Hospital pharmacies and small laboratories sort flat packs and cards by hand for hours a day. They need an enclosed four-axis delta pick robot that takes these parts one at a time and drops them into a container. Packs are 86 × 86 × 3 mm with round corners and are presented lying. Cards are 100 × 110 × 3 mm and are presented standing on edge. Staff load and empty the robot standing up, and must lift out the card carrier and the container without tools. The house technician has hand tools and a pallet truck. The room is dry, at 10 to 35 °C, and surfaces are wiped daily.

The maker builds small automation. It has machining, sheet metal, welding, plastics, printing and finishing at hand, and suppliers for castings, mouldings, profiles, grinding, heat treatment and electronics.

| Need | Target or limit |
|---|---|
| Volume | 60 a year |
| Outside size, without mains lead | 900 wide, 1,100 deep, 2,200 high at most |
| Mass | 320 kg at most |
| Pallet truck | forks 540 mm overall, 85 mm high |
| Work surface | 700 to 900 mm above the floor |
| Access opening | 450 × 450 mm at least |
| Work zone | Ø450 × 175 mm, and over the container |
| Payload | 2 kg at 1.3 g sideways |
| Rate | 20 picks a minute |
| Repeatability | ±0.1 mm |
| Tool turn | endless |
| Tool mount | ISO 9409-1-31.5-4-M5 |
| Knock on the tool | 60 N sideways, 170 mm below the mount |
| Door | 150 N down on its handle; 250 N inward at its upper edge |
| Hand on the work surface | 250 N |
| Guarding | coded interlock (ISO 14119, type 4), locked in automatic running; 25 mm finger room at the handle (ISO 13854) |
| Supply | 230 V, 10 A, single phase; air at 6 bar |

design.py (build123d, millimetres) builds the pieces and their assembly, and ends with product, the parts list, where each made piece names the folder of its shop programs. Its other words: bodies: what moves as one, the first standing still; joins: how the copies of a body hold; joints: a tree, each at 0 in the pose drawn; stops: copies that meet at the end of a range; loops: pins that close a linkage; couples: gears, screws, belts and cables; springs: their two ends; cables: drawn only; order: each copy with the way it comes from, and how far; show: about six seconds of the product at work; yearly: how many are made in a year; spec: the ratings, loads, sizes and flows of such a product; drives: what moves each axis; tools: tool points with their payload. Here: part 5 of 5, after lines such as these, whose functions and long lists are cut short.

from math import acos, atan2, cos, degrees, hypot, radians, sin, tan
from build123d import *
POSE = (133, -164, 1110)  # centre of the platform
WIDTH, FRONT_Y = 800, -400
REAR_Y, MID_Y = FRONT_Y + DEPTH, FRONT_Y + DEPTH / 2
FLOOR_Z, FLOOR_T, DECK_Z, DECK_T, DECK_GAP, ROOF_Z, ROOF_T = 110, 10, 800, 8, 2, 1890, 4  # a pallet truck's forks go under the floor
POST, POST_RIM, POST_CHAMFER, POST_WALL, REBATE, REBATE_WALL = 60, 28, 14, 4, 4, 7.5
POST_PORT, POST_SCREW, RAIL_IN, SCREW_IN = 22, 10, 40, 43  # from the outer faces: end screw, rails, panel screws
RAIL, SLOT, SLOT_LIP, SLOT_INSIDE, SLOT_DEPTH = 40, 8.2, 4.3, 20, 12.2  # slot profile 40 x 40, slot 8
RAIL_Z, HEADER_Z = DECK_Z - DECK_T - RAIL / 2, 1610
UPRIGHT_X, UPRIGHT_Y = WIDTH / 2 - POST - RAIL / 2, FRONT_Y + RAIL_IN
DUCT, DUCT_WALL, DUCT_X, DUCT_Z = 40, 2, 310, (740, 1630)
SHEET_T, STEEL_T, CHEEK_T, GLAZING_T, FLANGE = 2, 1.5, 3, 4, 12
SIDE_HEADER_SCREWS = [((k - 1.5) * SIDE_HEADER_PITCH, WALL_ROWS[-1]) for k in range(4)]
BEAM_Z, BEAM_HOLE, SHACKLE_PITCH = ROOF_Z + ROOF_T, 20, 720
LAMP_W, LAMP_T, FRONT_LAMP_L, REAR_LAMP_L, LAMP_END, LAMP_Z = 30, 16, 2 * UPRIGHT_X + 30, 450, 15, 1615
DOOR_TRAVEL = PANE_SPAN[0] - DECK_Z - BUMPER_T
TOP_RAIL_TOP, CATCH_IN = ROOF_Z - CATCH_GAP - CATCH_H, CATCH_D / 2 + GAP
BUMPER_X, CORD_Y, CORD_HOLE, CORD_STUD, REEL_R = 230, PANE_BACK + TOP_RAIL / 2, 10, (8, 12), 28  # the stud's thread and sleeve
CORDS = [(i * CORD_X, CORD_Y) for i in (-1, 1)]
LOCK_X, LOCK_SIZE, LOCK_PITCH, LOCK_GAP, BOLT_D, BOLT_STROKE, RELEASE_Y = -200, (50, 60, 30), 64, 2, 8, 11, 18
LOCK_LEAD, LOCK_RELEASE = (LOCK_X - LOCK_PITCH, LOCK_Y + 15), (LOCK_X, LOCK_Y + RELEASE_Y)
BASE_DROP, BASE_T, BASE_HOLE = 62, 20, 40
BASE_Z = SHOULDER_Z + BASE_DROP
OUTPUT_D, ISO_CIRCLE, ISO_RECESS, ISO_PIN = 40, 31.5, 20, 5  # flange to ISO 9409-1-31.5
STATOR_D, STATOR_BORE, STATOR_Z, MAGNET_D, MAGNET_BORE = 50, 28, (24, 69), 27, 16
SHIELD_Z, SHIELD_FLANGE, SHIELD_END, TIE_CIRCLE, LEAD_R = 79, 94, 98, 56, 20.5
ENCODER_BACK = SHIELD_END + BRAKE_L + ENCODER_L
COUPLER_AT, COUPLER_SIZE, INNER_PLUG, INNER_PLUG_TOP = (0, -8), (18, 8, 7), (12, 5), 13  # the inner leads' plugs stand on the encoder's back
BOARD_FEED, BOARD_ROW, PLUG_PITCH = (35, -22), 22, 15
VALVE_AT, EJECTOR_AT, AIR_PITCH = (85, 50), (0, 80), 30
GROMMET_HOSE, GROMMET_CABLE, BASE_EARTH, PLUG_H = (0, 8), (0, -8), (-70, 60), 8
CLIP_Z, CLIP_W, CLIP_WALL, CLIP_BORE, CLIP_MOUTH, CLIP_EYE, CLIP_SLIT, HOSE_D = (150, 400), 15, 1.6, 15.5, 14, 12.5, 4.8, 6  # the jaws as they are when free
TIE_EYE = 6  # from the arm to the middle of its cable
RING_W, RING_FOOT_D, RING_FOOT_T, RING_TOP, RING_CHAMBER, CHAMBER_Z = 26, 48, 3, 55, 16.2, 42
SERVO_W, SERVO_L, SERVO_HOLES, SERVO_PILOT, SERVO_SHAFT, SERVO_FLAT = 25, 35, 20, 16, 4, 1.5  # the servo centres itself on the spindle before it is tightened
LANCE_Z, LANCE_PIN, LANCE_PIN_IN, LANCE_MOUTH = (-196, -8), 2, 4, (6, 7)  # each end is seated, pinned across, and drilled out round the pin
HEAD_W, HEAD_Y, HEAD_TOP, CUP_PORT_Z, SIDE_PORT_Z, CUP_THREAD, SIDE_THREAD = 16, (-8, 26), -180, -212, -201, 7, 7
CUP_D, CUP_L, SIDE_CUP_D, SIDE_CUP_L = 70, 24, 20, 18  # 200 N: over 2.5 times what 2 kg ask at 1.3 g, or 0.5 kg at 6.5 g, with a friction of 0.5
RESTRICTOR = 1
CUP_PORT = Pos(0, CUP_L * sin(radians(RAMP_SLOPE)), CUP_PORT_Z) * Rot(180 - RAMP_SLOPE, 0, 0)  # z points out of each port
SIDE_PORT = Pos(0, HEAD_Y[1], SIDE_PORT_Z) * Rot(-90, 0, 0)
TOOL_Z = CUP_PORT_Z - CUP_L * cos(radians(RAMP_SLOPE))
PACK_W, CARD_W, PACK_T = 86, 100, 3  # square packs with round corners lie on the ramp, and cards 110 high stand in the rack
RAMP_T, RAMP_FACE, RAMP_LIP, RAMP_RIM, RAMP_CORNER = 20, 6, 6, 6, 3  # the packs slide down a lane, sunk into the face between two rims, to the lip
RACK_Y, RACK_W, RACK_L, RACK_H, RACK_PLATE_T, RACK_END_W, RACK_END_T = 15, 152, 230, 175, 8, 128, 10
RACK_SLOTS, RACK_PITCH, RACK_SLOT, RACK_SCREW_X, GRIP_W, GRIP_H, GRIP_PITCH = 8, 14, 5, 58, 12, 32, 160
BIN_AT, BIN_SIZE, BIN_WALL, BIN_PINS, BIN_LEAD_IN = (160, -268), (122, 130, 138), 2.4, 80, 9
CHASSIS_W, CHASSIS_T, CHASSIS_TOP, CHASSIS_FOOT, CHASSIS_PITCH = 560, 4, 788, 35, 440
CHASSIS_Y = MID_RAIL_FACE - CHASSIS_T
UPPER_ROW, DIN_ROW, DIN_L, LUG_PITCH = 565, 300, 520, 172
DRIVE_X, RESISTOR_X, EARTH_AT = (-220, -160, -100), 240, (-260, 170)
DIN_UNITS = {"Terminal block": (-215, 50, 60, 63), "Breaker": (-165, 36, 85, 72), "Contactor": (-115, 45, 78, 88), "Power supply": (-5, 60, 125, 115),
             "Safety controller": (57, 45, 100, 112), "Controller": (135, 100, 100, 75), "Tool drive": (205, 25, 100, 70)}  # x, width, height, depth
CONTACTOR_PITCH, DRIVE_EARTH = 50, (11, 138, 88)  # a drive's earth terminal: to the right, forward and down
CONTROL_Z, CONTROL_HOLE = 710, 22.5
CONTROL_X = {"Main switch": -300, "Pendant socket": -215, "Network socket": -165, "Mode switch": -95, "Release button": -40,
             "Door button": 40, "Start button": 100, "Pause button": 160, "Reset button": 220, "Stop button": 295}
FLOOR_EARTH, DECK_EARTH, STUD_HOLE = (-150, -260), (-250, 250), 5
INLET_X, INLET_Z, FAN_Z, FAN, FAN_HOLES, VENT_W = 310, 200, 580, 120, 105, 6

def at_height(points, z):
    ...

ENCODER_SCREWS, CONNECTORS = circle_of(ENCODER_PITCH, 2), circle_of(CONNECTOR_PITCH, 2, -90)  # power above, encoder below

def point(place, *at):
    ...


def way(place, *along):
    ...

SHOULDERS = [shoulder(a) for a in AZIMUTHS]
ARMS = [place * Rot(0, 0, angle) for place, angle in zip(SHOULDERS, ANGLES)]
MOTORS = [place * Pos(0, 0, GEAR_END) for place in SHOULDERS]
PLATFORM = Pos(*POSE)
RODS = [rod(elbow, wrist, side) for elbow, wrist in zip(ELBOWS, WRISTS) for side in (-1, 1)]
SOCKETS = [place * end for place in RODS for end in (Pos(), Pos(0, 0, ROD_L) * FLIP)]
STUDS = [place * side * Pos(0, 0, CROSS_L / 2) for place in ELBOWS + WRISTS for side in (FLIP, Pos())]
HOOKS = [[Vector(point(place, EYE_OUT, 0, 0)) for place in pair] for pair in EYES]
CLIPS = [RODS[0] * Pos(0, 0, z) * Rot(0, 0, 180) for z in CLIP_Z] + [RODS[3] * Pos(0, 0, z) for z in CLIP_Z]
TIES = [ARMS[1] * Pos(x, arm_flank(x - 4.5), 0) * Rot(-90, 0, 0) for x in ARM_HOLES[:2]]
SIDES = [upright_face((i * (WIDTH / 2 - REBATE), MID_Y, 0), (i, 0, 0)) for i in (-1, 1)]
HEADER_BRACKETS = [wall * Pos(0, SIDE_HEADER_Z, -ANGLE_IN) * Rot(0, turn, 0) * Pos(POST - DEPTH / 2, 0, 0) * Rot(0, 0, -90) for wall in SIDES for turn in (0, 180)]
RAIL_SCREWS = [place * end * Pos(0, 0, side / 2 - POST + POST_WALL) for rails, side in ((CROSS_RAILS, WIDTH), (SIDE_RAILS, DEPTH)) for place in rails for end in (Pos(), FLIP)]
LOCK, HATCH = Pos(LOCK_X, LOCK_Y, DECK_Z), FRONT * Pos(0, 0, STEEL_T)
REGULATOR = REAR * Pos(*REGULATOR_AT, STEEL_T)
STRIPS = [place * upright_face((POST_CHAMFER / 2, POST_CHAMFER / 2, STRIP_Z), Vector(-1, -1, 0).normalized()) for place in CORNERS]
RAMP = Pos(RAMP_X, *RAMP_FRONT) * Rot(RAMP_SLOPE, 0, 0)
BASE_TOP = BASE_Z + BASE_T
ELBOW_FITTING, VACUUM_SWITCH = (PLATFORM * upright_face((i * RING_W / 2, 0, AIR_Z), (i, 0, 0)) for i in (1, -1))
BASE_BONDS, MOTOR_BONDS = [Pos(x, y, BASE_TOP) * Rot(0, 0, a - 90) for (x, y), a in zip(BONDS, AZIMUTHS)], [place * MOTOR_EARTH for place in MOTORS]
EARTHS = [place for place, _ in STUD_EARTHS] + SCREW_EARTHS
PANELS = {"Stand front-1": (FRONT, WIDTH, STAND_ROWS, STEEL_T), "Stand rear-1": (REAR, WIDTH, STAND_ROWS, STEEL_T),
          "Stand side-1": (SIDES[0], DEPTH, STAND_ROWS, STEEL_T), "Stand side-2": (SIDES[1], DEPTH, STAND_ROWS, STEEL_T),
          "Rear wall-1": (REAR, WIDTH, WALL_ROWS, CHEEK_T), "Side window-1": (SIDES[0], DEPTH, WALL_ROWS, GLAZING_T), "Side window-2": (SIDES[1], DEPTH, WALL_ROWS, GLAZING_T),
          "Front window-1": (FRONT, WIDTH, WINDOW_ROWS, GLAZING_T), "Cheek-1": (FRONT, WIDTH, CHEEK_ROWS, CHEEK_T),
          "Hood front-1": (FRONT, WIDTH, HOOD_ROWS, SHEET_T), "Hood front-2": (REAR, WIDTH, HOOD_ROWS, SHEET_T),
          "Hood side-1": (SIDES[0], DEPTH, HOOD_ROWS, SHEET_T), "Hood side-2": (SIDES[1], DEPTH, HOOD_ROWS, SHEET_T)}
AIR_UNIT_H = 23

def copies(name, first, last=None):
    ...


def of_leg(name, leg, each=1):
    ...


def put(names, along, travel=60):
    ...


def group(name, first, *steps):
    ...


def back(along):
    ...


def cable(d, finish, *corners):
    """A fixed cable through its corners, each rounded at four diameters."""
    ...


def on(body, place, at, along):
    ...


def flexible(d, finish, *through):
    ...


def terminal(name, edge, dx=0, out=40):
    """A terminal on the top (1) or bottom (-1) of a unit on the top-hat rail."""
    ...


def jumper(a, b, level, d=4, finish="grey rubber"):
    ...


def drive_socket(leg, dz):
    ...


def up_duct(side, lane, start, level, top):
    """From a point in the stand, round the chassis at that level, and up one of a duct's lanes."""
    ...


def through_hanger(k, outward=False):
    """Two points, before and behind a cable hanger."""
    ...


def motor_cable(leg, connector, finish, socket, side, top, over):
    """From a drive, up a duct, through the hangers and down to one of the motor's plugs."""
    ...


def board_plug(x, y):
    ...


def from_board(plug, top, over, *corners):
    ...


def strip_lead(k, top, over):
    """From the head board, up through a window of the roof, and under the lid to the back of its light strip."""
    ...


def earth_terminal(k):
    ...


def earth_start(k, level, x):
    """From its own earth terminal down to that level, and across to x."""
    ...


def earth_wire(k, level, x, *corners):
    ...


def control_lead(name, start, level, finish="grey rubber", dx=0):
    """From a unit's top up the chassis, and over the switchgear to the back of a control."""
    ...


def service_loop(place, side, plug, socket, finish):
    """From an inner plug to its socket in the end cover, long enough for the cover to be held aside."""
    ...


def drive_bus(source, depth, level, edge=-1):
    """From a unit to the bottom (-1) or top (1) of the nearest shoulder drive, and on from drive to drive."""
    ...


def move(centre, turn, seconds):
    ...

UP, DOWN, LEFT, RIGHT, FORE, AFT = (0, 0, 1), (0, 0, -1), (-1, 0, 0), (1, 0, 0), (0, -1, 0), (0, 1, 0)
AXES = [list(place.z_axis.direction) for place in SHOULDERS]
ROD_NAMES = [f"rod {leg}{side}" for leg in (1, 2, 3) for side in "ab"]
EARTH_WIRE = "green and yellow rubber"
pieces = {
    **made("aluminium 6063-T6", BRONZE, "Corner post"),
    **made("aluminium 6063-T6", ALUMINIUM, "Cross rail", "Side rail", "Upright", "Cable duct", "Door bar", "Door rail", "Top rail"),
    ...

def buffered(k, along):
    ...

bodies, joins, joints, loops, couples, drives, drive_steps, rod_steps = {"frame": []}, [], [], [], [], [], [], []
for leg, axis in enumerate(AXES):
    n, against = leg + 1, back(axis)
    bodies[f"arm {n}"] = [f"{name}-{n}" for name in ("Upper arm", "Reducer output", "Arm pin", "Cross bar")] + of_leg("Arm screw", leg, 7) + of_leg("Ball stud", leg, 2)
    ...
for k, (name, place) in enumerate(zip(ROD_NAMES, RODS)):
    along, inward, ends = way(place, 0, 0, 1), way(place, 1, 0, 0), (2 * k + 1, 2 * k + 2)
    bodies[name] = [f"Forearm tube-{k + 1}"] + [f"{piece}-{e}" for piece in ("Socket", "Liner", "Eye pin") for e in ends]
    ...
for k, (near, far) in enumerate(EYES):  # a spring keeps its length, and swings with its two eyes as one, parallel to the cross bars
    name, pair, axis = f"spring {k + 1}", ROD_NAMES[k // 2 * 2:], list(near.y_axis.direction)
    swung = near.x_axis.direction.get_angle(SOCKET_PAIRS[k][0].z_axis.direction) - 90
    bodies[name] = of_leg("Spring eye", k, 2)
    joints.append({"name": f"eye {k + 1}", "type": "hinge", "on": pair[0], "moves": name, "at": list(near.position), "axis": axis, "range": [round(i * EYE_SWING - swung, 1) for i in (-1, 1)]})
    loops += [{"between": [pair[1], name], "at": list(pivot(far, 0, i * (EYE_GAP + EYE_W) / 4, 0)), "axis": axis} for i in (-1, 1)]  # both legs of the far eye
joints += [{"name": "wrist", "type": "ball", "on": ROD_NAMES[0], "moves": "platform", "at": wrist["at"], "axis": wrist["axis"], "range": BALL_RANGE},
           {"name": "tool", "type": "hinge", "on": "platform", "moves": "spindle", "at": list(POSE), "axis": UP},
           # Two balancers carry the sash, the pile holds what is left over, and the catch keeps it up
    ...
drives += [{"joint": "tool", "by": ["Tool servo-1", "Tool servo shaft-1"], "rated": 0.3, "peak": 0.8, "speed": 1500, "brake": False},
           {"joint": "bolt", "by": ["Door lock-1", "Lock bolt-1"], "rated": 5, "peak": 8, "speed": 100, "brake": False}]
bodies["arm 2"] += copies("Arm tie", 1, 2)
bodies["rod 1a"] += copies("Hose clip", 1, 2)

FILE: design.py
bodies["rod 2b"] += copies("Hose clip", 3, 4)
bodies["platform"] = ["Platform-1", "Outer spacer-1", "Bearing cover-1", "Air ring-1", "Tool servo-1", "Elbow fitting-1", "Vacuum switch-1", "Switch screw-1", "Switch plug-1",
                      *copies("Cross bar", 4, 6), *copies("Ball stud", 7, 12), *copies("Spindle bearing outer", 1, 2), *copies("Air seal", 1, 2), *copies("Cover screw", 1, 3), *copies("Servo screw", 1, 4)]
bodies["spindle"] = ["Spindle-1", "Inner spacer-1", "Spindle nut-1", "Tool servo shaft-1", "Set screw-1", "Tool disc-1", "Tool seal-1", "Tool pin-1", "Lance-1", "Lance pin-1", "Tool head-1",
                     "Head pin-1", "Cup nipple-1", "Suction cup-1", "Side nipple-1", "Side cup-1", *copies("Spindle bearing inner", 1, 2), *copies("Tool screw", 1, 4)]
bodies["door"] = ["Door pane-1", "Door rail-1", "Door bar-1", "Top rail-1", "Sash catch-1", "Catch screw-1", "Lock actuator-1", *copies("Actuator screw", 1, 2), *copies("Cord stud", 1, 2),
                  *copies("Bar post", 1, 3), *copies("Bar screw", 1, 6), *copies("Sash screw", 5, 8)]
bodies["bolt"], bodies["latch"] = ["Lock bolt-1"], ["Latch insert-1", "Latch cam-1", "Cam screw-1"]
bodies["stand door"] = ["Stand door-1", "Latch body-1", "Latch nut-1", "Earth stud-6", "Earth lug-6", "Earth nut-6", *copies("Door leaf", 1, 2), *copies("Hinge screw", 5, 8)]
SIDE_BEAMS, CROSS_BEAMS = copies("Side beam", 1, 2), ["Rear beam-1", "Front beam-1", "Middle beam-1"]
DIN_COPIES = [f"{name}-1" for name in DIN_UNITS] + ["Contactor-2"]
joins += [["Lance-1", "Tool disc-1", "glue"], ["Lance-1", "Tool head-1", "glue"], ["Lance pin-1", "Tool disc-1", "press"], ["Head pin-1", "Tool head-1", "press"],
          *[[name, "Roof plate-1", "weld"] for name in SIDE_BEAMS + CROSS_BEAMS], *[[cross, side, "weld"] for cross in CROSS_BEAMS for side in SIDE_BEAMS],
          *[[f"Duct lid-{k}", f"Cable duct-{k}", "snap"] for k in (1, 2)], ["Tool pin-1", "Tool disc-1", "press"], ["Grommet-1", "Base plate-1", "press"],
          ["Switch plug-1", "Vacuum switch-1", "press"],  # it latches in its socket
          *[[name, "Upper arm-2", "snap"] for name in copies("Arm tie", 1, 2)],
          *[[f"Earth stud-{k}", sheet, "press"] for k, sheet in enumerate(("Chassis-1", "Stand front-1", "Stand rear-1", "Stand side-1", "Stand side-2", "Stand door-1"), 1)],
          ["Deck bush-1", "Deck-1", "press"], ["Rack plate-1", "Deck-1", "rests"], ["Bin-1", "Deck-1", "rests"], *[[name, "Rack plate-2", "press"] for name in copies("Rack cone", 1, 4)],
          *[[f"Hose clip-{k}", "Forearm tube-1" if k < 3 else "Forearm tube-4", "snap"] for k in range(1, 5)],
          *[[f"Light strip-{k}", f"Corner post-{k}", "glue"] for k in range(1, 5)], *[[f"Pile strip-{k}", f"Door guide-{k}", "glue"] for k in (1, 2)],
          *[[f"Bumper-{k}", "Deck-1" if k < 3 else "Roof plate-1", "glue"] for k in range(1, 5)], *[[name, "Deck-1", "press"] for name in copies("Carrier pin", 1, 4)],
          *[[name, "Top-hat rail-1", "snap"] for name in DIN_COPIES]]

panel_steps, first = [], 1
for name, (wall, side, rows, _) in PANELS.items():
    normal = way(wall, 0, 0, 1)
    if name == "Front window-1":  # it goes down behind the door bar
        panel_steps += [group(name, "Meeting rail-1", put(name, normal), put(copies("Sash screw", 1, 4), normal, 30)),
                        {"put": [f"@{name}"], "path": [[0, 0, 35], [0, -90, 0]]}, put(copies("Meeting rail screw", 1, 2), normal, 40)]
    else:
        panel_steps.append(put(f"@{name}" if name.startswith("Stand") else copies("Cheek", 1, 2) if name == "Cheek-1" else name, normal))
    panel_steps.append(put(copies("Panel screw", first, first + 2 * len(rows) - 1), normal, 30))
    first += 2 * len(rows)

header_steps = []
for k, wall in enumerate(SIDES):
    normal, count = way(wall, 0, 0, 1), len(SIDE_HEADER_SCREWS)
    header_steps += [group(f"header {k + 1}", f"Side header-{k + 1}", put(of_leg("Header bracket", k, 2), DOWN), put(of_leg("Header screw", k, 2), DOWN)), put(f"@header {k + 1}", normal)]
    panel_steps.append(put(copies("Panel screw", first + k * count, first + (k + 1) * count - 1), normal, 30))
header_steps += [put(of_leg("Header screw", k + 2, 2), way(place, 0, 1, 0)) for k, place in enumerate(HEADER_BRACKETS)]


def nutted(rail, along, *nuts):
    """A slot profile with its nuts slid in from one end."""
    return group(rail, rail, put([f"Slot nut-{k}" for k in nuts], along, 1100))


def earthed(k, inward):
    """A stud is clinched in from behind its sheet, and takes a lug and a nut."""
    return [put(f"Earth stud-{k}", back(inward), 20), put(f"Earth lug-{k}", inward, 20), put(f"Earth nut-{k}", inward, 20)]


order = [
    {"put": ["Floor plate-1"]}, put("Earth lug-7", UP), put("Earth screw-1", UP),
    *[group(f"foot {k}", f"Foot-{k}", put(f"Foot nut-{k}", UP)) for k in range(1, 5)], put([f"@foot {k}" for k in range(1, 5)], DOWN),
    put(copies("Corner post", 1, 4), UP), put(copies("Post screw", 1, 4), DOWN),
    nutted("Cross rail-1", RIGHT, 1, 2), nutted("Cross rail-2", RIGHT, 3, 4, 15, 16), nutted("Cross rail-3", RIGHT, 17, 18, 23, 24), nutted("Cross rail-4", RIGHT, 19, 20),
    nutted("Side rail-1", AFT, 5, 6), nutted("Side rail-2", AFT, 7, 8),
    group("rails", "@Cross rail-4", put("Middle rail screw-1", LEFT), put("Middle rail screw-2", RIGHT), put(["@Side rail-1", "@Side rail-2"], AFT, 330)),
    put("@rails", UP, 1150), put("@Cross rail-1", FORE, 80), put("@Cross rail-2", AFT, 80),
    *[put(f"Rail screw-{k + 1}", way(place, 0, 0, 1), 90) for k, place in enumerate(RAIL_SCREWS) if k not in (4, 5)],
    group("switchgear", "Chassis-1", *earthed(1, FORE), put([*copies("Servo drive", 1, 3), "Braking resistor-1", "Top-hat rail-1"], FORE),
          put(copies("Unit screw", 1, 11), FORE, 200), put(DIN_COPIES, FORE)),
    {"put": ["@switchgear"], "path": [[0, -20, 0], [0, 0, 750]]}, put(copies("Chassis screw", 1, 2), FORE), put(copies("Chassis foot screw", 1, 2), UP),
    nutted("Upright-1", UP, 9, 10, 11, 22, 25), nutted("Upright-2", UP, 12, 13, 14, 21, 26),
    group("deck", "Deck-1", put(["@Upright-1", "@Upright-2"], UP), put(copies("Upright screw", 1, 2), DOWN), put(copies("Carrier pin", 1, 4), UP), put(copies("Bumper", 1, 2), UP),
          put(copies("Ramp stand", 1, 2), UP), put(copies("Fixing screw", 3, 6), UP, 20), put("Ramp-1", UP), put(copies("Ramp screw", 1, 4), way(RAMP, 0, 0, 1)),
          put("Earth lug-8", DOWN), put("Earth screw-2", DOWN)),
    put("@deck", UP, 1100), put(copies("Deck screw", 1, 8), UP),
    put("@Cross rail-3", AFT, 80), put("Rail screw-5", RIGHT, 90), put("Rail screw-6", LEFT, 90),
    put(copies("Cable duct", 1, 2), UP, 900), put(copies("Duct screw", 3, 4), FORE),
    *[{"put": [f"Duct screw-{k}"], "path": [[0, -70, 0], [0, 0, -50], [side * 150, 0, 0]]} for k, side in ((1, -1), (2, 1))], put("Deck bush-1", UP, 15),
    put("Rear lamp-1", DOWN), put(copies("Lamp screw", 3, 4), DOWN),
    *[group(f"guide {k}", f"Door guide-{k}", put(f"Pile strip-{k}", inward, 20)) for k, inward in ((1, RIGHT), (2, LEFT))],
    put("@guide 1", RIGHT), put(copies("Guide screw", 1, 3), RIGHT), put("@guide 2", LEFT), put(copies("Guide screw", 4, 6), LEFT),
    put(["Door lock-1", "Lock bolt-1"], UP), put(copies("Fixing screw", 1, 2), UP),
    group("door", "Door pane-1", put(["Door rail-1", "Top rail-1"], AFT), put(copies("Bar post", 1, 3), FORE), put(copies("Bar screw", 4, 6), AFT), put("Door bar-1", FORE),
          put(copies("Bar screw", 1, 3) + copies("Sash screw", 5, 8), FORE, 80), put([*copies("Cord stud", 1, 2), "Sash catch-1"], UP, 20), put("Catch screw-1", UP, 20),
          put("Lock actuator-1", AFT), put(copies("Actuator screw", 1, 2), AFT)),
    put("@door", UP, 600), put("Front lamp-1", AFT), put(copies("Lamp screw", 1, 2), AFT),
    *drive_steps,
    group("roof", "Roof plate-1", put(SIDE_BEAMS, UP), put(CROSS_BEAMS, UP, 90), put(copies("Balancer", 1, 2), UP), put(copies("Reel screw", 1, 4), UP, 80),
          put([*copies("Bumper", 3, 4), *copies("Cable hanger", 1, 3)], DOWN), put(copies("Fixing screw", 7, 9), DOWN, 80)),
    group("head", "Base plate-1", *[put(f"@drive {n}", DOWN) for n in (1, 2, 3)], put(copies("Bracket screw", 1, 6), UP),
          *[step for leg, axis in enumerate(AXES) for step in buffered(2 * leg + 1, back(axis))],
          put([*copies("Board spacer", 1, 4), "Valve-1", "Ejector-1", "Grommet-1", *copies("Earth lug", 9, 12)], UP), put("Head board-1", UP),
          put([*copies("Board screw", 1, 4), *copies("Air unit screw", 1, 4), *copies("Earth screw", 3, 6)], UP), put(copies("Pillar", 1, 3), UP), put("@roof", UP, 90), put(copies("Hanger bolt", 1, 3), UP, 240)),
    put("@head", UP, 450), put(copies("Roof screw", 1, 4) + copies("Upright top screw", 1, 2), UP, 120), put(copies("Duct lid", 1, 2), FORE, 30),
    group("air ring", "Air ring-1", put("Air seal-1", DOWN, 20), put("Air seal-2", UP, 30)),
    group("tool", "Tool disc-1", put("Tool pin-1", UP, 30), put("Lance-1", DOWN, 30), put("Tool head-1", DOWN, 20), put(["Lance pin-1", "Head pin-1"], RIGHT, 20),
          put(["Cup nipple-1", "Suction cup-1"], way(CUP_PORT, 0, 0, 1), 20), put(["Side nipple-1", "Side cup-1"], AFT, 20), put("Tool seal-1", UP, 20)),
    group("platform", "Platform-1", *[put(f"Cross bar-{leg + 4}", axis, 70) for leg, axis in enumerate(AXES)],
          *[put(f"Ball stud-{k + 1}", way(STUDS[k], 0, 0, 1), 12) for k in range(6, 12)],
          put(["Spindle bearing inner-1", "Spindle bearing outer-1"], UP), put("Spindle-1", DOWN, 90), put(["Inner spacer-1", "Outer spacer-1"], UP, 70),
          put(["Spindle bearing inner-2", "Spindle bearing outer-2"], UP), put("Spindle nut-1", UP), put("Bearing cover-1", UP), put("@air ring", UP), put(copies("Cover screw", 1, 3), UP),
          put(["Tool servo-1", "Tool servo shaft-1"], UP), put(copies("Servo screw", 1, 4), UP), put("Set screw-1", AFT, 20), put("Elbow fitting-1", RIGHT, 10),
          put("Vacuum switch-1", LEFT, 10), put("Switch screw-1", LEFT, 35), put("Switch plug-1", UP, 20), put("@tool", DOWN, 20), put(copies("Tool screw", 1, 4), DOWN, 20)),
    *rod_steps,
    put("@rod 1a", way(RODS[0], -1, 0, 0), 10), put("@platform", way(RODS[0], 1, 0, 0), 10),
    *[{"put": [f"@{ROD_NAMES[k]}"], "path": [way(RODS[k], -10, 0, 0), way(SHOULDERS[k // 2], 45, 0, 0), [650 * c for c in (AFT, LEFT, RIGHT)[k // 2]]]} for k in range(1, 6)],
    *[put(f"Rod spring-{k + 1}", way(SOCKETS[4 * (k // 2) + k % 2], 0, 0, 1), 30) for k in range(6)],
    *[put(f"Hose clip-{k + 1}", way(place, 1, 0, 0), 25) for k, place in enumerate(CLIPS)], put(copies("Arm tie", 1, 2), way(TIES[0], 0, 0, 1), 15),
    group("rack top", "Rack plate-2", put(copies("Rack cone", 1, 4), UP), put(copies("Rack grip", 1, 2), DOWN), put(copies("Rack screw", 9, 12), UP), put("Rack shelf-1", DOWN), put(copies("Rack screw", 13, 16), DOWN)),
    group("rack", "Rack plate-1", put(copies("Rack end", 1, 2), UP), put(copies("Rack screw", 1, 4), DOWN), put("@rack top", UP), put(copies("Rack screw", 5, 8), UP)),
    put(["@rack", "Bin-1"], UP, 20),
    group("stand door", "Stand door-1", *earthed(6, AFT), put(["Latch body-1", "Latch insert-1"], FORE), put("Latch nut-1", AFT),
          *[put([f"Fixed leaf-{k}", f"Door leaf-{k}"], FORE) for k in (1, 2)], put(copies("Hinge screw", 5, 8), AFT)),
    group("Stand front-1", "Stand front-1", *earthed(2, AFT), put([f"{name}-1" for name in CONTROL_X], FORE), put(copies("Control nut", 1, len(CONTROL_X)), AFT),
          put("@stand door", FORE), put([*copies("Hinge screw", 1, 4), "Latch cam-1"], AFT), put("Cam screw-1", AFT)),
    group("Stand rear-1", "Stand rear-1", *earthed(3, FORE), put(["Mains gland-1", "Air inlet-1", "Filter regulator-1"], AFT), put([*copies("Inlet nut", 1, 2), "Fan-1"], FORE),
          put(copies("Fan screw", 1, 4) + copies("Regulator screw", 1, 2), AFT), put(copies("Regulator nut", 1, 2), FORE)),
    group("Stand side-1", "Stand side-1", *earthed(4, RIGHT)), group("Stand side-2", "Stand side-2", *earthed(5, LEFT)),
    *header_steps, *panel_steps,
    *[put(f"Light strip-{k + 1}", way(place, 0, 0, 1), 45) for k, place in enumerate(STRIPS)],
    put("Lid-1", UP, 90), put(copies("Lid screw", 1, 6), UP),
]

# Supply
#   230 V 10 A: mains gland > terminal block > main switch > breaker > power supply, and > two contactors in series > three servo drives.
#   The drives share one DC link, and with it the braking resistor; its thermal switch has the safety controller drop both contactors.
#   Earth: 14 of the terminal block's 16 terminals take the mains cable's earth core, and a wire each to the three servo drives, the power supply, the chassis (on whose bare zinc
#   the braking resistor lies), the four stand panels, the stand door, the floor plate, the deck and the base plate.
#   From the base plate a wire to a bare spot on each motor housing; a core of each power cable from its drive's earth to its socket's shell.
#   24 V 10 A from the power supply: controller, safety controller, tool drive, fan, the servo drives' logic and brakes, and by way of the controller the head board (fuse 3 A).
#   5 V from each drive for its encoder. Air 6 bar: filter regulator, outside > bulkhead union > valve > ejector. Vacuum: ejector > blue hose > air ring > spindle > lance > both cups.
# Loads and inputs
#   Shoulder motors (2.8 A) and their brakes (24 V 0.2 A): servo drives 1 to 3, which limit the reducers to 50 Nm; orange cables 6 x 0.75 in the left duct. Encoders: violet cables in the right duct.
#   Tool servo (1.3 A, 4 A peak), its encoder and the vacuum switch: tool drive, white cable along arm 2 and its front rod.
#   Valve, lamps and light strips: the head board's transistors, from the controller's outputs. The release button, on a controller's input, lifts the brakes for service.
#   Start, pause and door buttons, and the network socket: controller.
# Safety controller
#   15 of 20 inputs: two each for the stop button, the lock's tag reader, its bolt, the mode switch, and the pendant's enabling switch and stop; one each for reset, mirror contacts and thermal switch.
#   8 outputs: two each for the contactors, torque off of the shoulder drives, torque off of the tool drive, and the lock's solenoid. The safety fieldbus runs in the controller's bus cable.
#   Stop: the drives brake on a monitored ramp; then the torque goes off, the brakes shut and both contactors drop. Reset only makes the drives ready; nothing moves until start.
#   Automatic: the drives have torque only while the lock reads the sash's tag and its bolt is out. The door button ends the move; the bolt is drawn once the torque is off.
#   Teach, with the sash open: only while the enabling switch is held. Each drive watches its shoulder's encoder and trips over 20 degrees a second, so the platform stays under 250 mm/s.
#   The tool axis gives under 20 N at its side cup, and has torque off only.
POWER_OVER = [[(-200, 200)], [(-45, 100), *through_hanger(2)], [(-30, 110), (120, 130)]]
SIGNAL_OVER = [[(30, 110), (-40, 50), (-220, 50)], [(55, 100), *through_hanger(2)], [(190, 262)]]
CONTROLS = {name: Vector(x, FRONT_Y + REBATE - STEEL_T + 45, CONTROL_Z) for name, x in CONTROL_X.items()}
MAINS_IN, AIR_IN = (Vector(i * INLET_X, REAR_Y, INLET_Z) for i in (-1, 1))
SERVO_SOCKET = (0, SERVO_W / 2 + 4, RING_TOP + SERVO_L - 8)
VALVE_PORT, EJECTOR_PORT = (Vector(x, y, BASE_TOP + 12) for x, y in (VALVE_AT, EJECTOR_AT))
COUPLER_SIDE = (COUPLER_AT[1] - COUPLER_SIZE[1] / 2, ENCODER_BACK + 5)
STATOR_LEADS = [(0, *COUPLER_SIDE), (0, -LEAD_R, COUPLER_SIDE[1]), (0, -LEAD_R, STATOR_Z[1] + 5)]
BRAKE_LEAD = [(6, *COUPLER_SIDE), (8, -19, COUPLER_SIDE[1]), (8, -19, SHIELD_END + 14), (7, -16.6, SHIELD_END + 8)]
BEHIND = CHASSIS_W / 2 + 12  # where wires pass the chassis's edge
TOOL_FEED = [*up_duct(1, 3, terminal("Tool drive", 1), DIN_ROW + 110, 1852), *at_height([*through_hanger(1), (60, 110), GROMMET_CABLE], 1852), (*GROMMET_CABLE, BASE_Z - 20)]
cables = [
    cable(8, "black rubber", MAINS_IN + (0, 320, 4 - INLET_Z), MAINS_IN + (0, 90, 4 - INLET_Z), MAINS_IN + (0, 90, 0), (-INLET_X, CHASSIS_Y - 40, INLET_Z),
          terminal("Terminal block", -1, -12) - (0, 0, 60), terminal("Terminal block", -1, -12)),
    earth_wire(0, 245, EARTH_AT[0] + 15), earth_wire(1, 180, -325, (-325, -325, 180), (-325, -325, 660)), earth_wire(2, 230, -INLET_X, (-INLET_X, 385, 230)),
    earth_wire(3, 170, -325, (-325, MID_Y, 170)), earth_wire(4, 150, 325, (325, MID_Y, 150)),
    flexible(3, EARTH_WIRE, *cable(3, "", *earth_start(5, 190, -BEHIND), (-BEHIND, -300, 190), (-BEHIND, -330, 225))["through"],
             on("stand door", HATCH, (-270, 310, -22), (0.2, 1, 0.2)), *[on("stand door", EARTHS[5], (0, y, 2), (0, -1, 0)) for y in (30, 4.5)]),
    earth_wire(6, 165, FLOOR_EARTH[0]), earth_wire(7, 240, -BEHIND, (-BEHIND, 170, 240), (DECK_EARTH[0], 170, 700)),
    earth_wire(8, 250, -DUCT_X - 11, *up_duct(-1, 3, Vector(), 250, 1868)[3:], *at_height([*through_hanger(0), (-75, 150)], 1868)),
    *[jumper(earth_terminal(12 + leg), Vector(x + DRIVE_EARTH[0], CHASSIS_Y - DRIVE_EARTH[1], UPPER_ROW - DRIVE_EARTH[2]), DIN_ROW - 60, 3, EARTH_WIRE) for leg, x in enumerate(DRIVE_X)],
    jumper(earth_terminal(15), terminal("Power supply", -1, -15, 60), DIN_ROW - 88, 3, EARTH_WIRE),
    *[cable(3, EARTH_WIRE, *[point(motor, 0, y, z) for y, z in ((4.5, 2), (25, 2), (50, 20), (BASE_DROP + BASE_T + 2, 20))], point(base, 0, 4.5, 2)) for motor, base in zip(MOTOR_BONDS, BASE_BONDS)],
    *[cable(6, "grey rubber", start, (start.X, start.Y, level), (x, start.Y, level), (x, start.Y, CONTROL_Z), CONTROLS["Main switch"] + (dx, 50, 0), CONTROLS["Main switch"] + (dx, 0, 0))
      for start, level, x, dx in ((terminal("Terminal block", 1, 0, 25), DIN_ROW + 70, -275, -4), (terminal("Breaker", 1), DIN_ROW + 85, -260, 4))],
    jumper(terminal("Breaker", -1, 8), terminal("Contactor", -1), DIN_ROW - 80), jumper(terminal("Breaker", -1, -8), terminal("Power supply", -1), DIN_ROW - 100),
    jumper(terminal("Contactor", 1, 8), terminal("Contactor", 1, CONTACTOR_PITCH - 8), DIN_ROW + 65),
    *[cable(5, "grey rubber", start := terminal("Contactor", 1, CONTACTOR_PITCH + 6 * leg, 60), (start.X, start.Y, DIN_ROW + 120 + 8 * leg), drive_socket(leg, -160 + 8 * leg) - (0, 25, 0),
            drive_socket(leg, -50) - (0, 25, 0), drive_socket(leg, -50)) for leg in range(3)],
    *drive_bus(Vector(RESISTOR_X - 12, CHASSIS_Y - 10, UPPER_ROW + 75), 30, UPPER_ROW + 115, edge=1),
    jumper(Vector(RESISTOR_X - 12, CHASSIS_Y - 10, UPPER_ROW - 75), terminal("Safety controller", 1, 5, 20), DIN_ROW + 155),
    *[jumper(terminal("Power supply", 1, -12 + 8 * k, 60), terminal(name, 1, -6, 45), DIN_ROW + 90 + 10 * k) for k, name in enumerate(("Safety controller", "Controller", "Tool drive"))],
    *[jumper(terminal("Safety controller", -1, -6, 70 + 10 * k), terminal("Contactor", -1, k * CONTACTOR_PITCH, 70), DIN_ROW - 90 - 6 * k) for k in (0, 1)],
    *[jumper(terminal("Safety controller", -1, 6, out), terminal(name, -1, -6, 55), DIN_ROW - level) for name, out, level in (("Controller", 55, 75), ("Tool drive", 70, 95))],
    jumper(terminal("Controller", -1, 30), terminal("Tool drive", -1), DIN_ROW - 80),
    *drive_bus(terminal("Controller", 1, -30, 55), 120, UPPER_ROW - 120), *drive_bus(terminal("Safety controller", 1, -6, 65), 90, UPPER_ROW - 128), *drive_bus(terminal("Power supply", 1, -20, 40), 40, UPPER_ROW - 136),
    *[control_lead(name, terminal("Safety controller", 1, 5, 45 + 12 * k), CONTROL_Z + 5 * k, "yellow rubber") for k, name in enumerate(("Stop button", "Reset button", "Mode switch", "Pendant socket"))],
    *[control_lead(name, terminal("Controller", 1, 10 * (k % 2) + 4, 20 + 13 * (k // 2)), CONTROL_Z + 5 * k, dx=-5 * (k == 0))
      for k, name in enumerate(("Pendant socket", "Network socket", "Release button", "Door button", "Start button", "Pause button"))],
    cable(5, "yellow rubber", start := terminal("Safety controller", 1, -5, 90), *at_height([(start.X, start.Y), (LOCK_LEAD[0], start.Y), LOCK_LEAD], DECK_Z - 60), (*LOCK_LEAD, DECK_Z + 24),
          (LOCK_X - LOCK_SIZE[0] / 2, LOCK_LEAD[1], DECK_Z + 24)),
    cable(4, "grey rubber", start := terminal("Power supply", -1, 20), (start.X, start.Y, DIN_ROW - 110), (BEHIND, start.Y, DIN_ROW - 110), (BEHIND, 430, DIN_ROW - 110), (110, 460, FAN_Z), (FAN / 2, 460, FAN_Z)),
    *[motor_cable(leg, 0, "orange rubber", drive_socket(leg, 0), -1, 1836 + 8 * leg, POWER_OVER[leg]) for leg in range(3)],
    *[motor_cable(leg, 1, "violet rubber", drive_socket(leg, 50), 1, 1860 + 8 * leg, SIGNAL_OVER[leg]) for leg in range(3)],
    *[cable(3, "black rubber", *[point(place, *p) for p in STATOR_LEADS]) for place in MOTORS],
    *[cable(2, colour, *[point(place, i * x, y, z) for x, y, z in BRAKE_LEAD]) for place in MOTORS for i, colour in ((1, "red rubber"), (-1, "blue rubber"))],
    *[service_loop(place, 1, COUPLER_AT, CONNECTORS[0], "black rubber") for place in MOTORS], *[service_loop(place, -1, CONNECTORS[1], CONNECTORS[1], "violet rubber") for place in MOTORS],
    cable(6, "grey rubber", *up_duct(1, 4, terminal("Controller", 1, 30), DIN_ROW + 130, 1844), *at_height([*through_hanger(1), (130, 130), (55, 0), tuple(board_plug(*BOARD_FEED))[:2]], 1844), board_plug(*BOARD_FEED)),
    from_board("valve", 1850, [], (*VALVE_AT, BASE_TOP + AIR_UNIT_H + 26)),
    from_board("front lamp", 1828, through_hanger(2), (-110, -300, LAMP_Z), (-110, UPRIGHT_Y + RAIL / 2 + LAMP_T, LAMP_Z)),
    from_board("rear lamp", 1828, [(-75, 150), *through_hanger(0, True)], (-215, 395, HEADER_Z - 28), (-215, REAR_Y - RAIL_IN - LAMP_W / 2, HEADER_Z - 28)),
    strip_lead(0, 1852, through_hanger(2)), strip_lead(1, 1860, through_hanger(2)),
    strip_lead(2, 1836, [(90, 100), *through_hanger(1, True)]), strip_lead(3, 1860, [(-65, 135), *through_hanger(0, True)]),
    cable(HOSE_D, "#2f55b8 plastic", point(REGULATOR, -22, 0, 28), point(REGULATOR, -60, 0, 28), AIR_IN + (0, 65, 90), AIR_IN + (0, 65, 0), AIR_IN + (0, 15, 0)),
    cable(HOSE_D, "#2f55b8 plastic", AIR_IN - (0, 10, 0), AIR_IN - (0, 35, 0), *up_duct(1, 5, Vector(), INLET_Z, VALVE_PORT.Z)[3:], VALVE_PORT + (0, 80, 0), VALVE_PORT + (0, 22, 0)),
    cable(HOSE_D, "#2f55b8 plastic", VALVE_PORT - (0, 22, 0), VALVE_PORT - (0, 55, 0), VALVE_PORT + (-45, -55, 0), EJECTOR_PORT + (40, 55, 0), EJECTOR_PORT + (0, 55, 0), EJECTOR_PORT + (0, 22, 0)),
    flexible(HOSE_D, "#2f55b8 plastic", ["frame", list(EJECTOR_PORT - (0, 22, 0)), FORE], ["frame", [0, 27, BASE_TOP + 22], FORE], ["frame", [*GROMMET_HOSE, BASE_TOP + 2], DOWN],
             ["frame", [*GROMMET_HOSE, BASE_Z - 40], DOWN], ["frame", [70, 165, 1607], [0.8, 0.55, -0.15]], on("rod 1a", RODS[0], (-83, -71, 21), (0.2, 0.7, 0.7)),
             *[on("rod 1a", place, (CLIP_EYE, 0, z), (0, 0, 1)) for place in CLIPS[:2] for z in (-CLIP_W, CLIP_W)],
             on("platform", PLATFORM, (72, 30, 72), (0.2, -1, -0.1)), on("platform", PLATFORM, (46, 2, 78), (-1, -0.1, 0.1)), on("platform", ELBOW_FITTING, (0, 22, 9), (0, -1, 0))),
    flexible(HOSE_D, "white rubber", *cable(HOSE_D, "", *TOOL_FEED)["through"], on("frame", SHOULDERS[1], (-90, 30, -28), (1, 0.3, 0)), on("arm 2", ARMS[1], (30, 34, -26), (1, 0, 0.2)),
             *[on("arm 2", place, (0, 0, TIE_EYE), (1, 0, 0)) for place in TIES], on("rod 2b", RODS[3], (50, 22, 10), (-0.2, -0.7, 0.7)), on("rod 2b", RODS[3], (32, 8, 75), (-0.4, -0.15, 1)),
             *[on("rod 2b", place, (CLIP_EYE, 0, z), (0, 0, 1)) for place in CLIPS[2:] for z in (-CLIP_W, CLIP_W)],
             on("platform", PLATFORM, (-68, -22, 78), (0.6, 0.75, 0.25)), on("platform", PLATFORM, (-48, 28, 124), (0.55, 0.6, 0.55)), on("platform", PLATFORM, (-12, 64, 112), (0.5, 0, -0.85)),
             on("platform", PLATFORM, SERVO_SOCKET, FORE)),
    flexible(2.5, "white rubber", on("platform", PLATFORM, (-4, *SERVO_SOCKET[1:]), AFT), on("platform", PLATFORM, (-24, 22, 82), (-0.8, -0.6, 0)), on("platform", VACUUM_SWITCH, (0, 23, 21), (0, -1, 0))),
    *[flexible(1.5, "steel", ["frame", [x, y, BEAM_Z + REEL_R], DOWN], ["door", [x, y, TOP_RAIL_TOP + CORD_STUD[1]], DOWN]) for x, y in CORDS],
]

# The flat cup takes a pack from behind the ramp's lip; the side cup takes a card by the face that stands above the rack. Both clear the bin's walls by 6 or more.
CARRY_Z, OVER_BIN, BEHIND_BIN = 1280, (BIN_AT[0], BIN_AT[1] + 13), Vector(POSE) + (0, 10, 85)
ON_PACK = Vector(point(RAMP, 0, RAMP_LIP + PACK_W / 2, RAMP_FACE + PACK_T)) - (0, 0, TOOL_Z)
ON_CARD = Vector((RACK_SLOTS - 1) * RACK_PITCH / 2 + PACK_T / 2 + HEAD_Y[1] + SIDE_CUP_L, RACK_Y, DECK_Z + RACK_H + 52 - SIDE_PORT_Z)
OVER_PACK, LIFT = ON_PACK + Vector(way(RAMP, 0, 0, 30)), Vector(0, 0, CARRY_Z - ON_CARD.Z)

product = {
    "name": "Enclosed four-axis delta pick robot",
    "yearly": 60,
    "pieces": pieces,
    "bodies": bodies,
    "joins": joins,
    "joints": joints,
    "loops": loops,
    "couples": couples,
    "stops": [{"joint": "door", "at": 0, "between": ["Door pane-1", "Bumper-3"]}, {"joint": "door", "at": -DOOR_TRAVEL, "between": ["Door pane-1", "Bumper-1"]},
              *[{"joint": "bolt", "at": at, "between": ["Lock bolt-1", "Door lock-1"]} for at in (0, BOLT_STROKE)],
              *[{"joint": "latch", "at": at, "between": ["Latch insert-1", "Latch body-1"]} for at in (0, 90)],
              {"joint": "stand door", "at": 0, "between": ["Stand door-1", "Stand front-1"]}, {"joint": "stand door", "at": 180, "between": ["Door leaf-1", "Fixed leaf-1"]}],
    "springs": [{"copy": f"Rod spring-{k + 1}", "from": [f"spring {k + 1}", list(a)], "to": [f"spring {k + 1}", list(b)]} for k, (a, b) in enumerate(HOOKS)],
    "drives": drives,
    "tools": [{"on": "Suction cup-1", "at": point(PLATFORM, 0, 0, TOOL_Z), "payload_kg": 2}],
    "cables": cables,
    "order": order,
    "show": [{"move": {"door": -DOOR_TRAVEL}, "seconds": 0.8}, {"move": {"bolt": BOLT_STROKE}, "seconds": 0.15}, {"light": True, "seconds": 0.15},
             move(BEHIND_BIN, 0, 0.2), move((*POSE[:2], CARRY_Z), 0, 0.2), move((OVER_PACK.X, OVER_PACK.Y, CARRY_Z), 180, 0.5), move(OVER_PACK, 180, 0.25), move(ON_PACK, 180, 0.15),
             move(OVER_PACK, 180, 0.15), move((OVER_PACK.X, OVER_PACK.Y, CARRY_Z), 180, 0.25),
             move((*OVER_BIN, CARRY_Z), 270, 0.55), move((*OVER_BIN, DECK_Z + BIN_SIZE[2] + 15 - TOOL_Z), 270, 0.3), move((*OVER_BIN, CARRY_Z), 270, 0.3),
             move(ON_CARD + LIFT + (15, 0, 0), 90, 0.5), move(ON_CARD + (15, 0, 0), 90, 0.2), move(ON_CARD, 90, 0.15), move(ON_CARD + LIFT, 90, 0.25), move(ON_CARD + LIFT + (60, 0, 0), 90, 0.15),
             move((*OVER_BIN, CARRY_Z), 180, 0.5), move((*OVER_BIN, 1215), 180, 0.25), move((*POSE[:2], CARRY_Z), 0, 0.3), move(BEHIND_BIN, 0, 0.2), move(POSE, 0, 0.2)],
    # The mass is an estimate: 25 kg for a delta of this size, and 250 kg for its cell, stand and switchgear.
    "spec": {"size": [WIDTH, None, None], "grams": 275000, "volts": 230, "watts": 1500, "mates": [["Spindle-1", f"PCD {ISO_CIRCLE}"]],
             "loads": [{"on": "Lance-1", "newtons": 60, "way": RIGHT, "at": point(PLATFORM, 0, 0, LANCE_Z[0])}, {"on": "Door bar-1", "newtons": 150, "way": DOWN},
                       {"on": "Top rail-1", "newtons": 250, "way": AFT}],
             "flows": [{"of": "air", "bar": 0.8, "in": point(PLATFORM * port, 0, 0, z), "out": point(ELBOW_FITTING, 0, 20, 9), "bore": bore}
                       for port, z, bore in ((CUP_PORT, 0, 2), (CUP_PORT, CUP_L - 2, RESTRICTOR), (SIDE_PORT, SIDE_CUP_L - 2, RESTRICTOR))]},
}
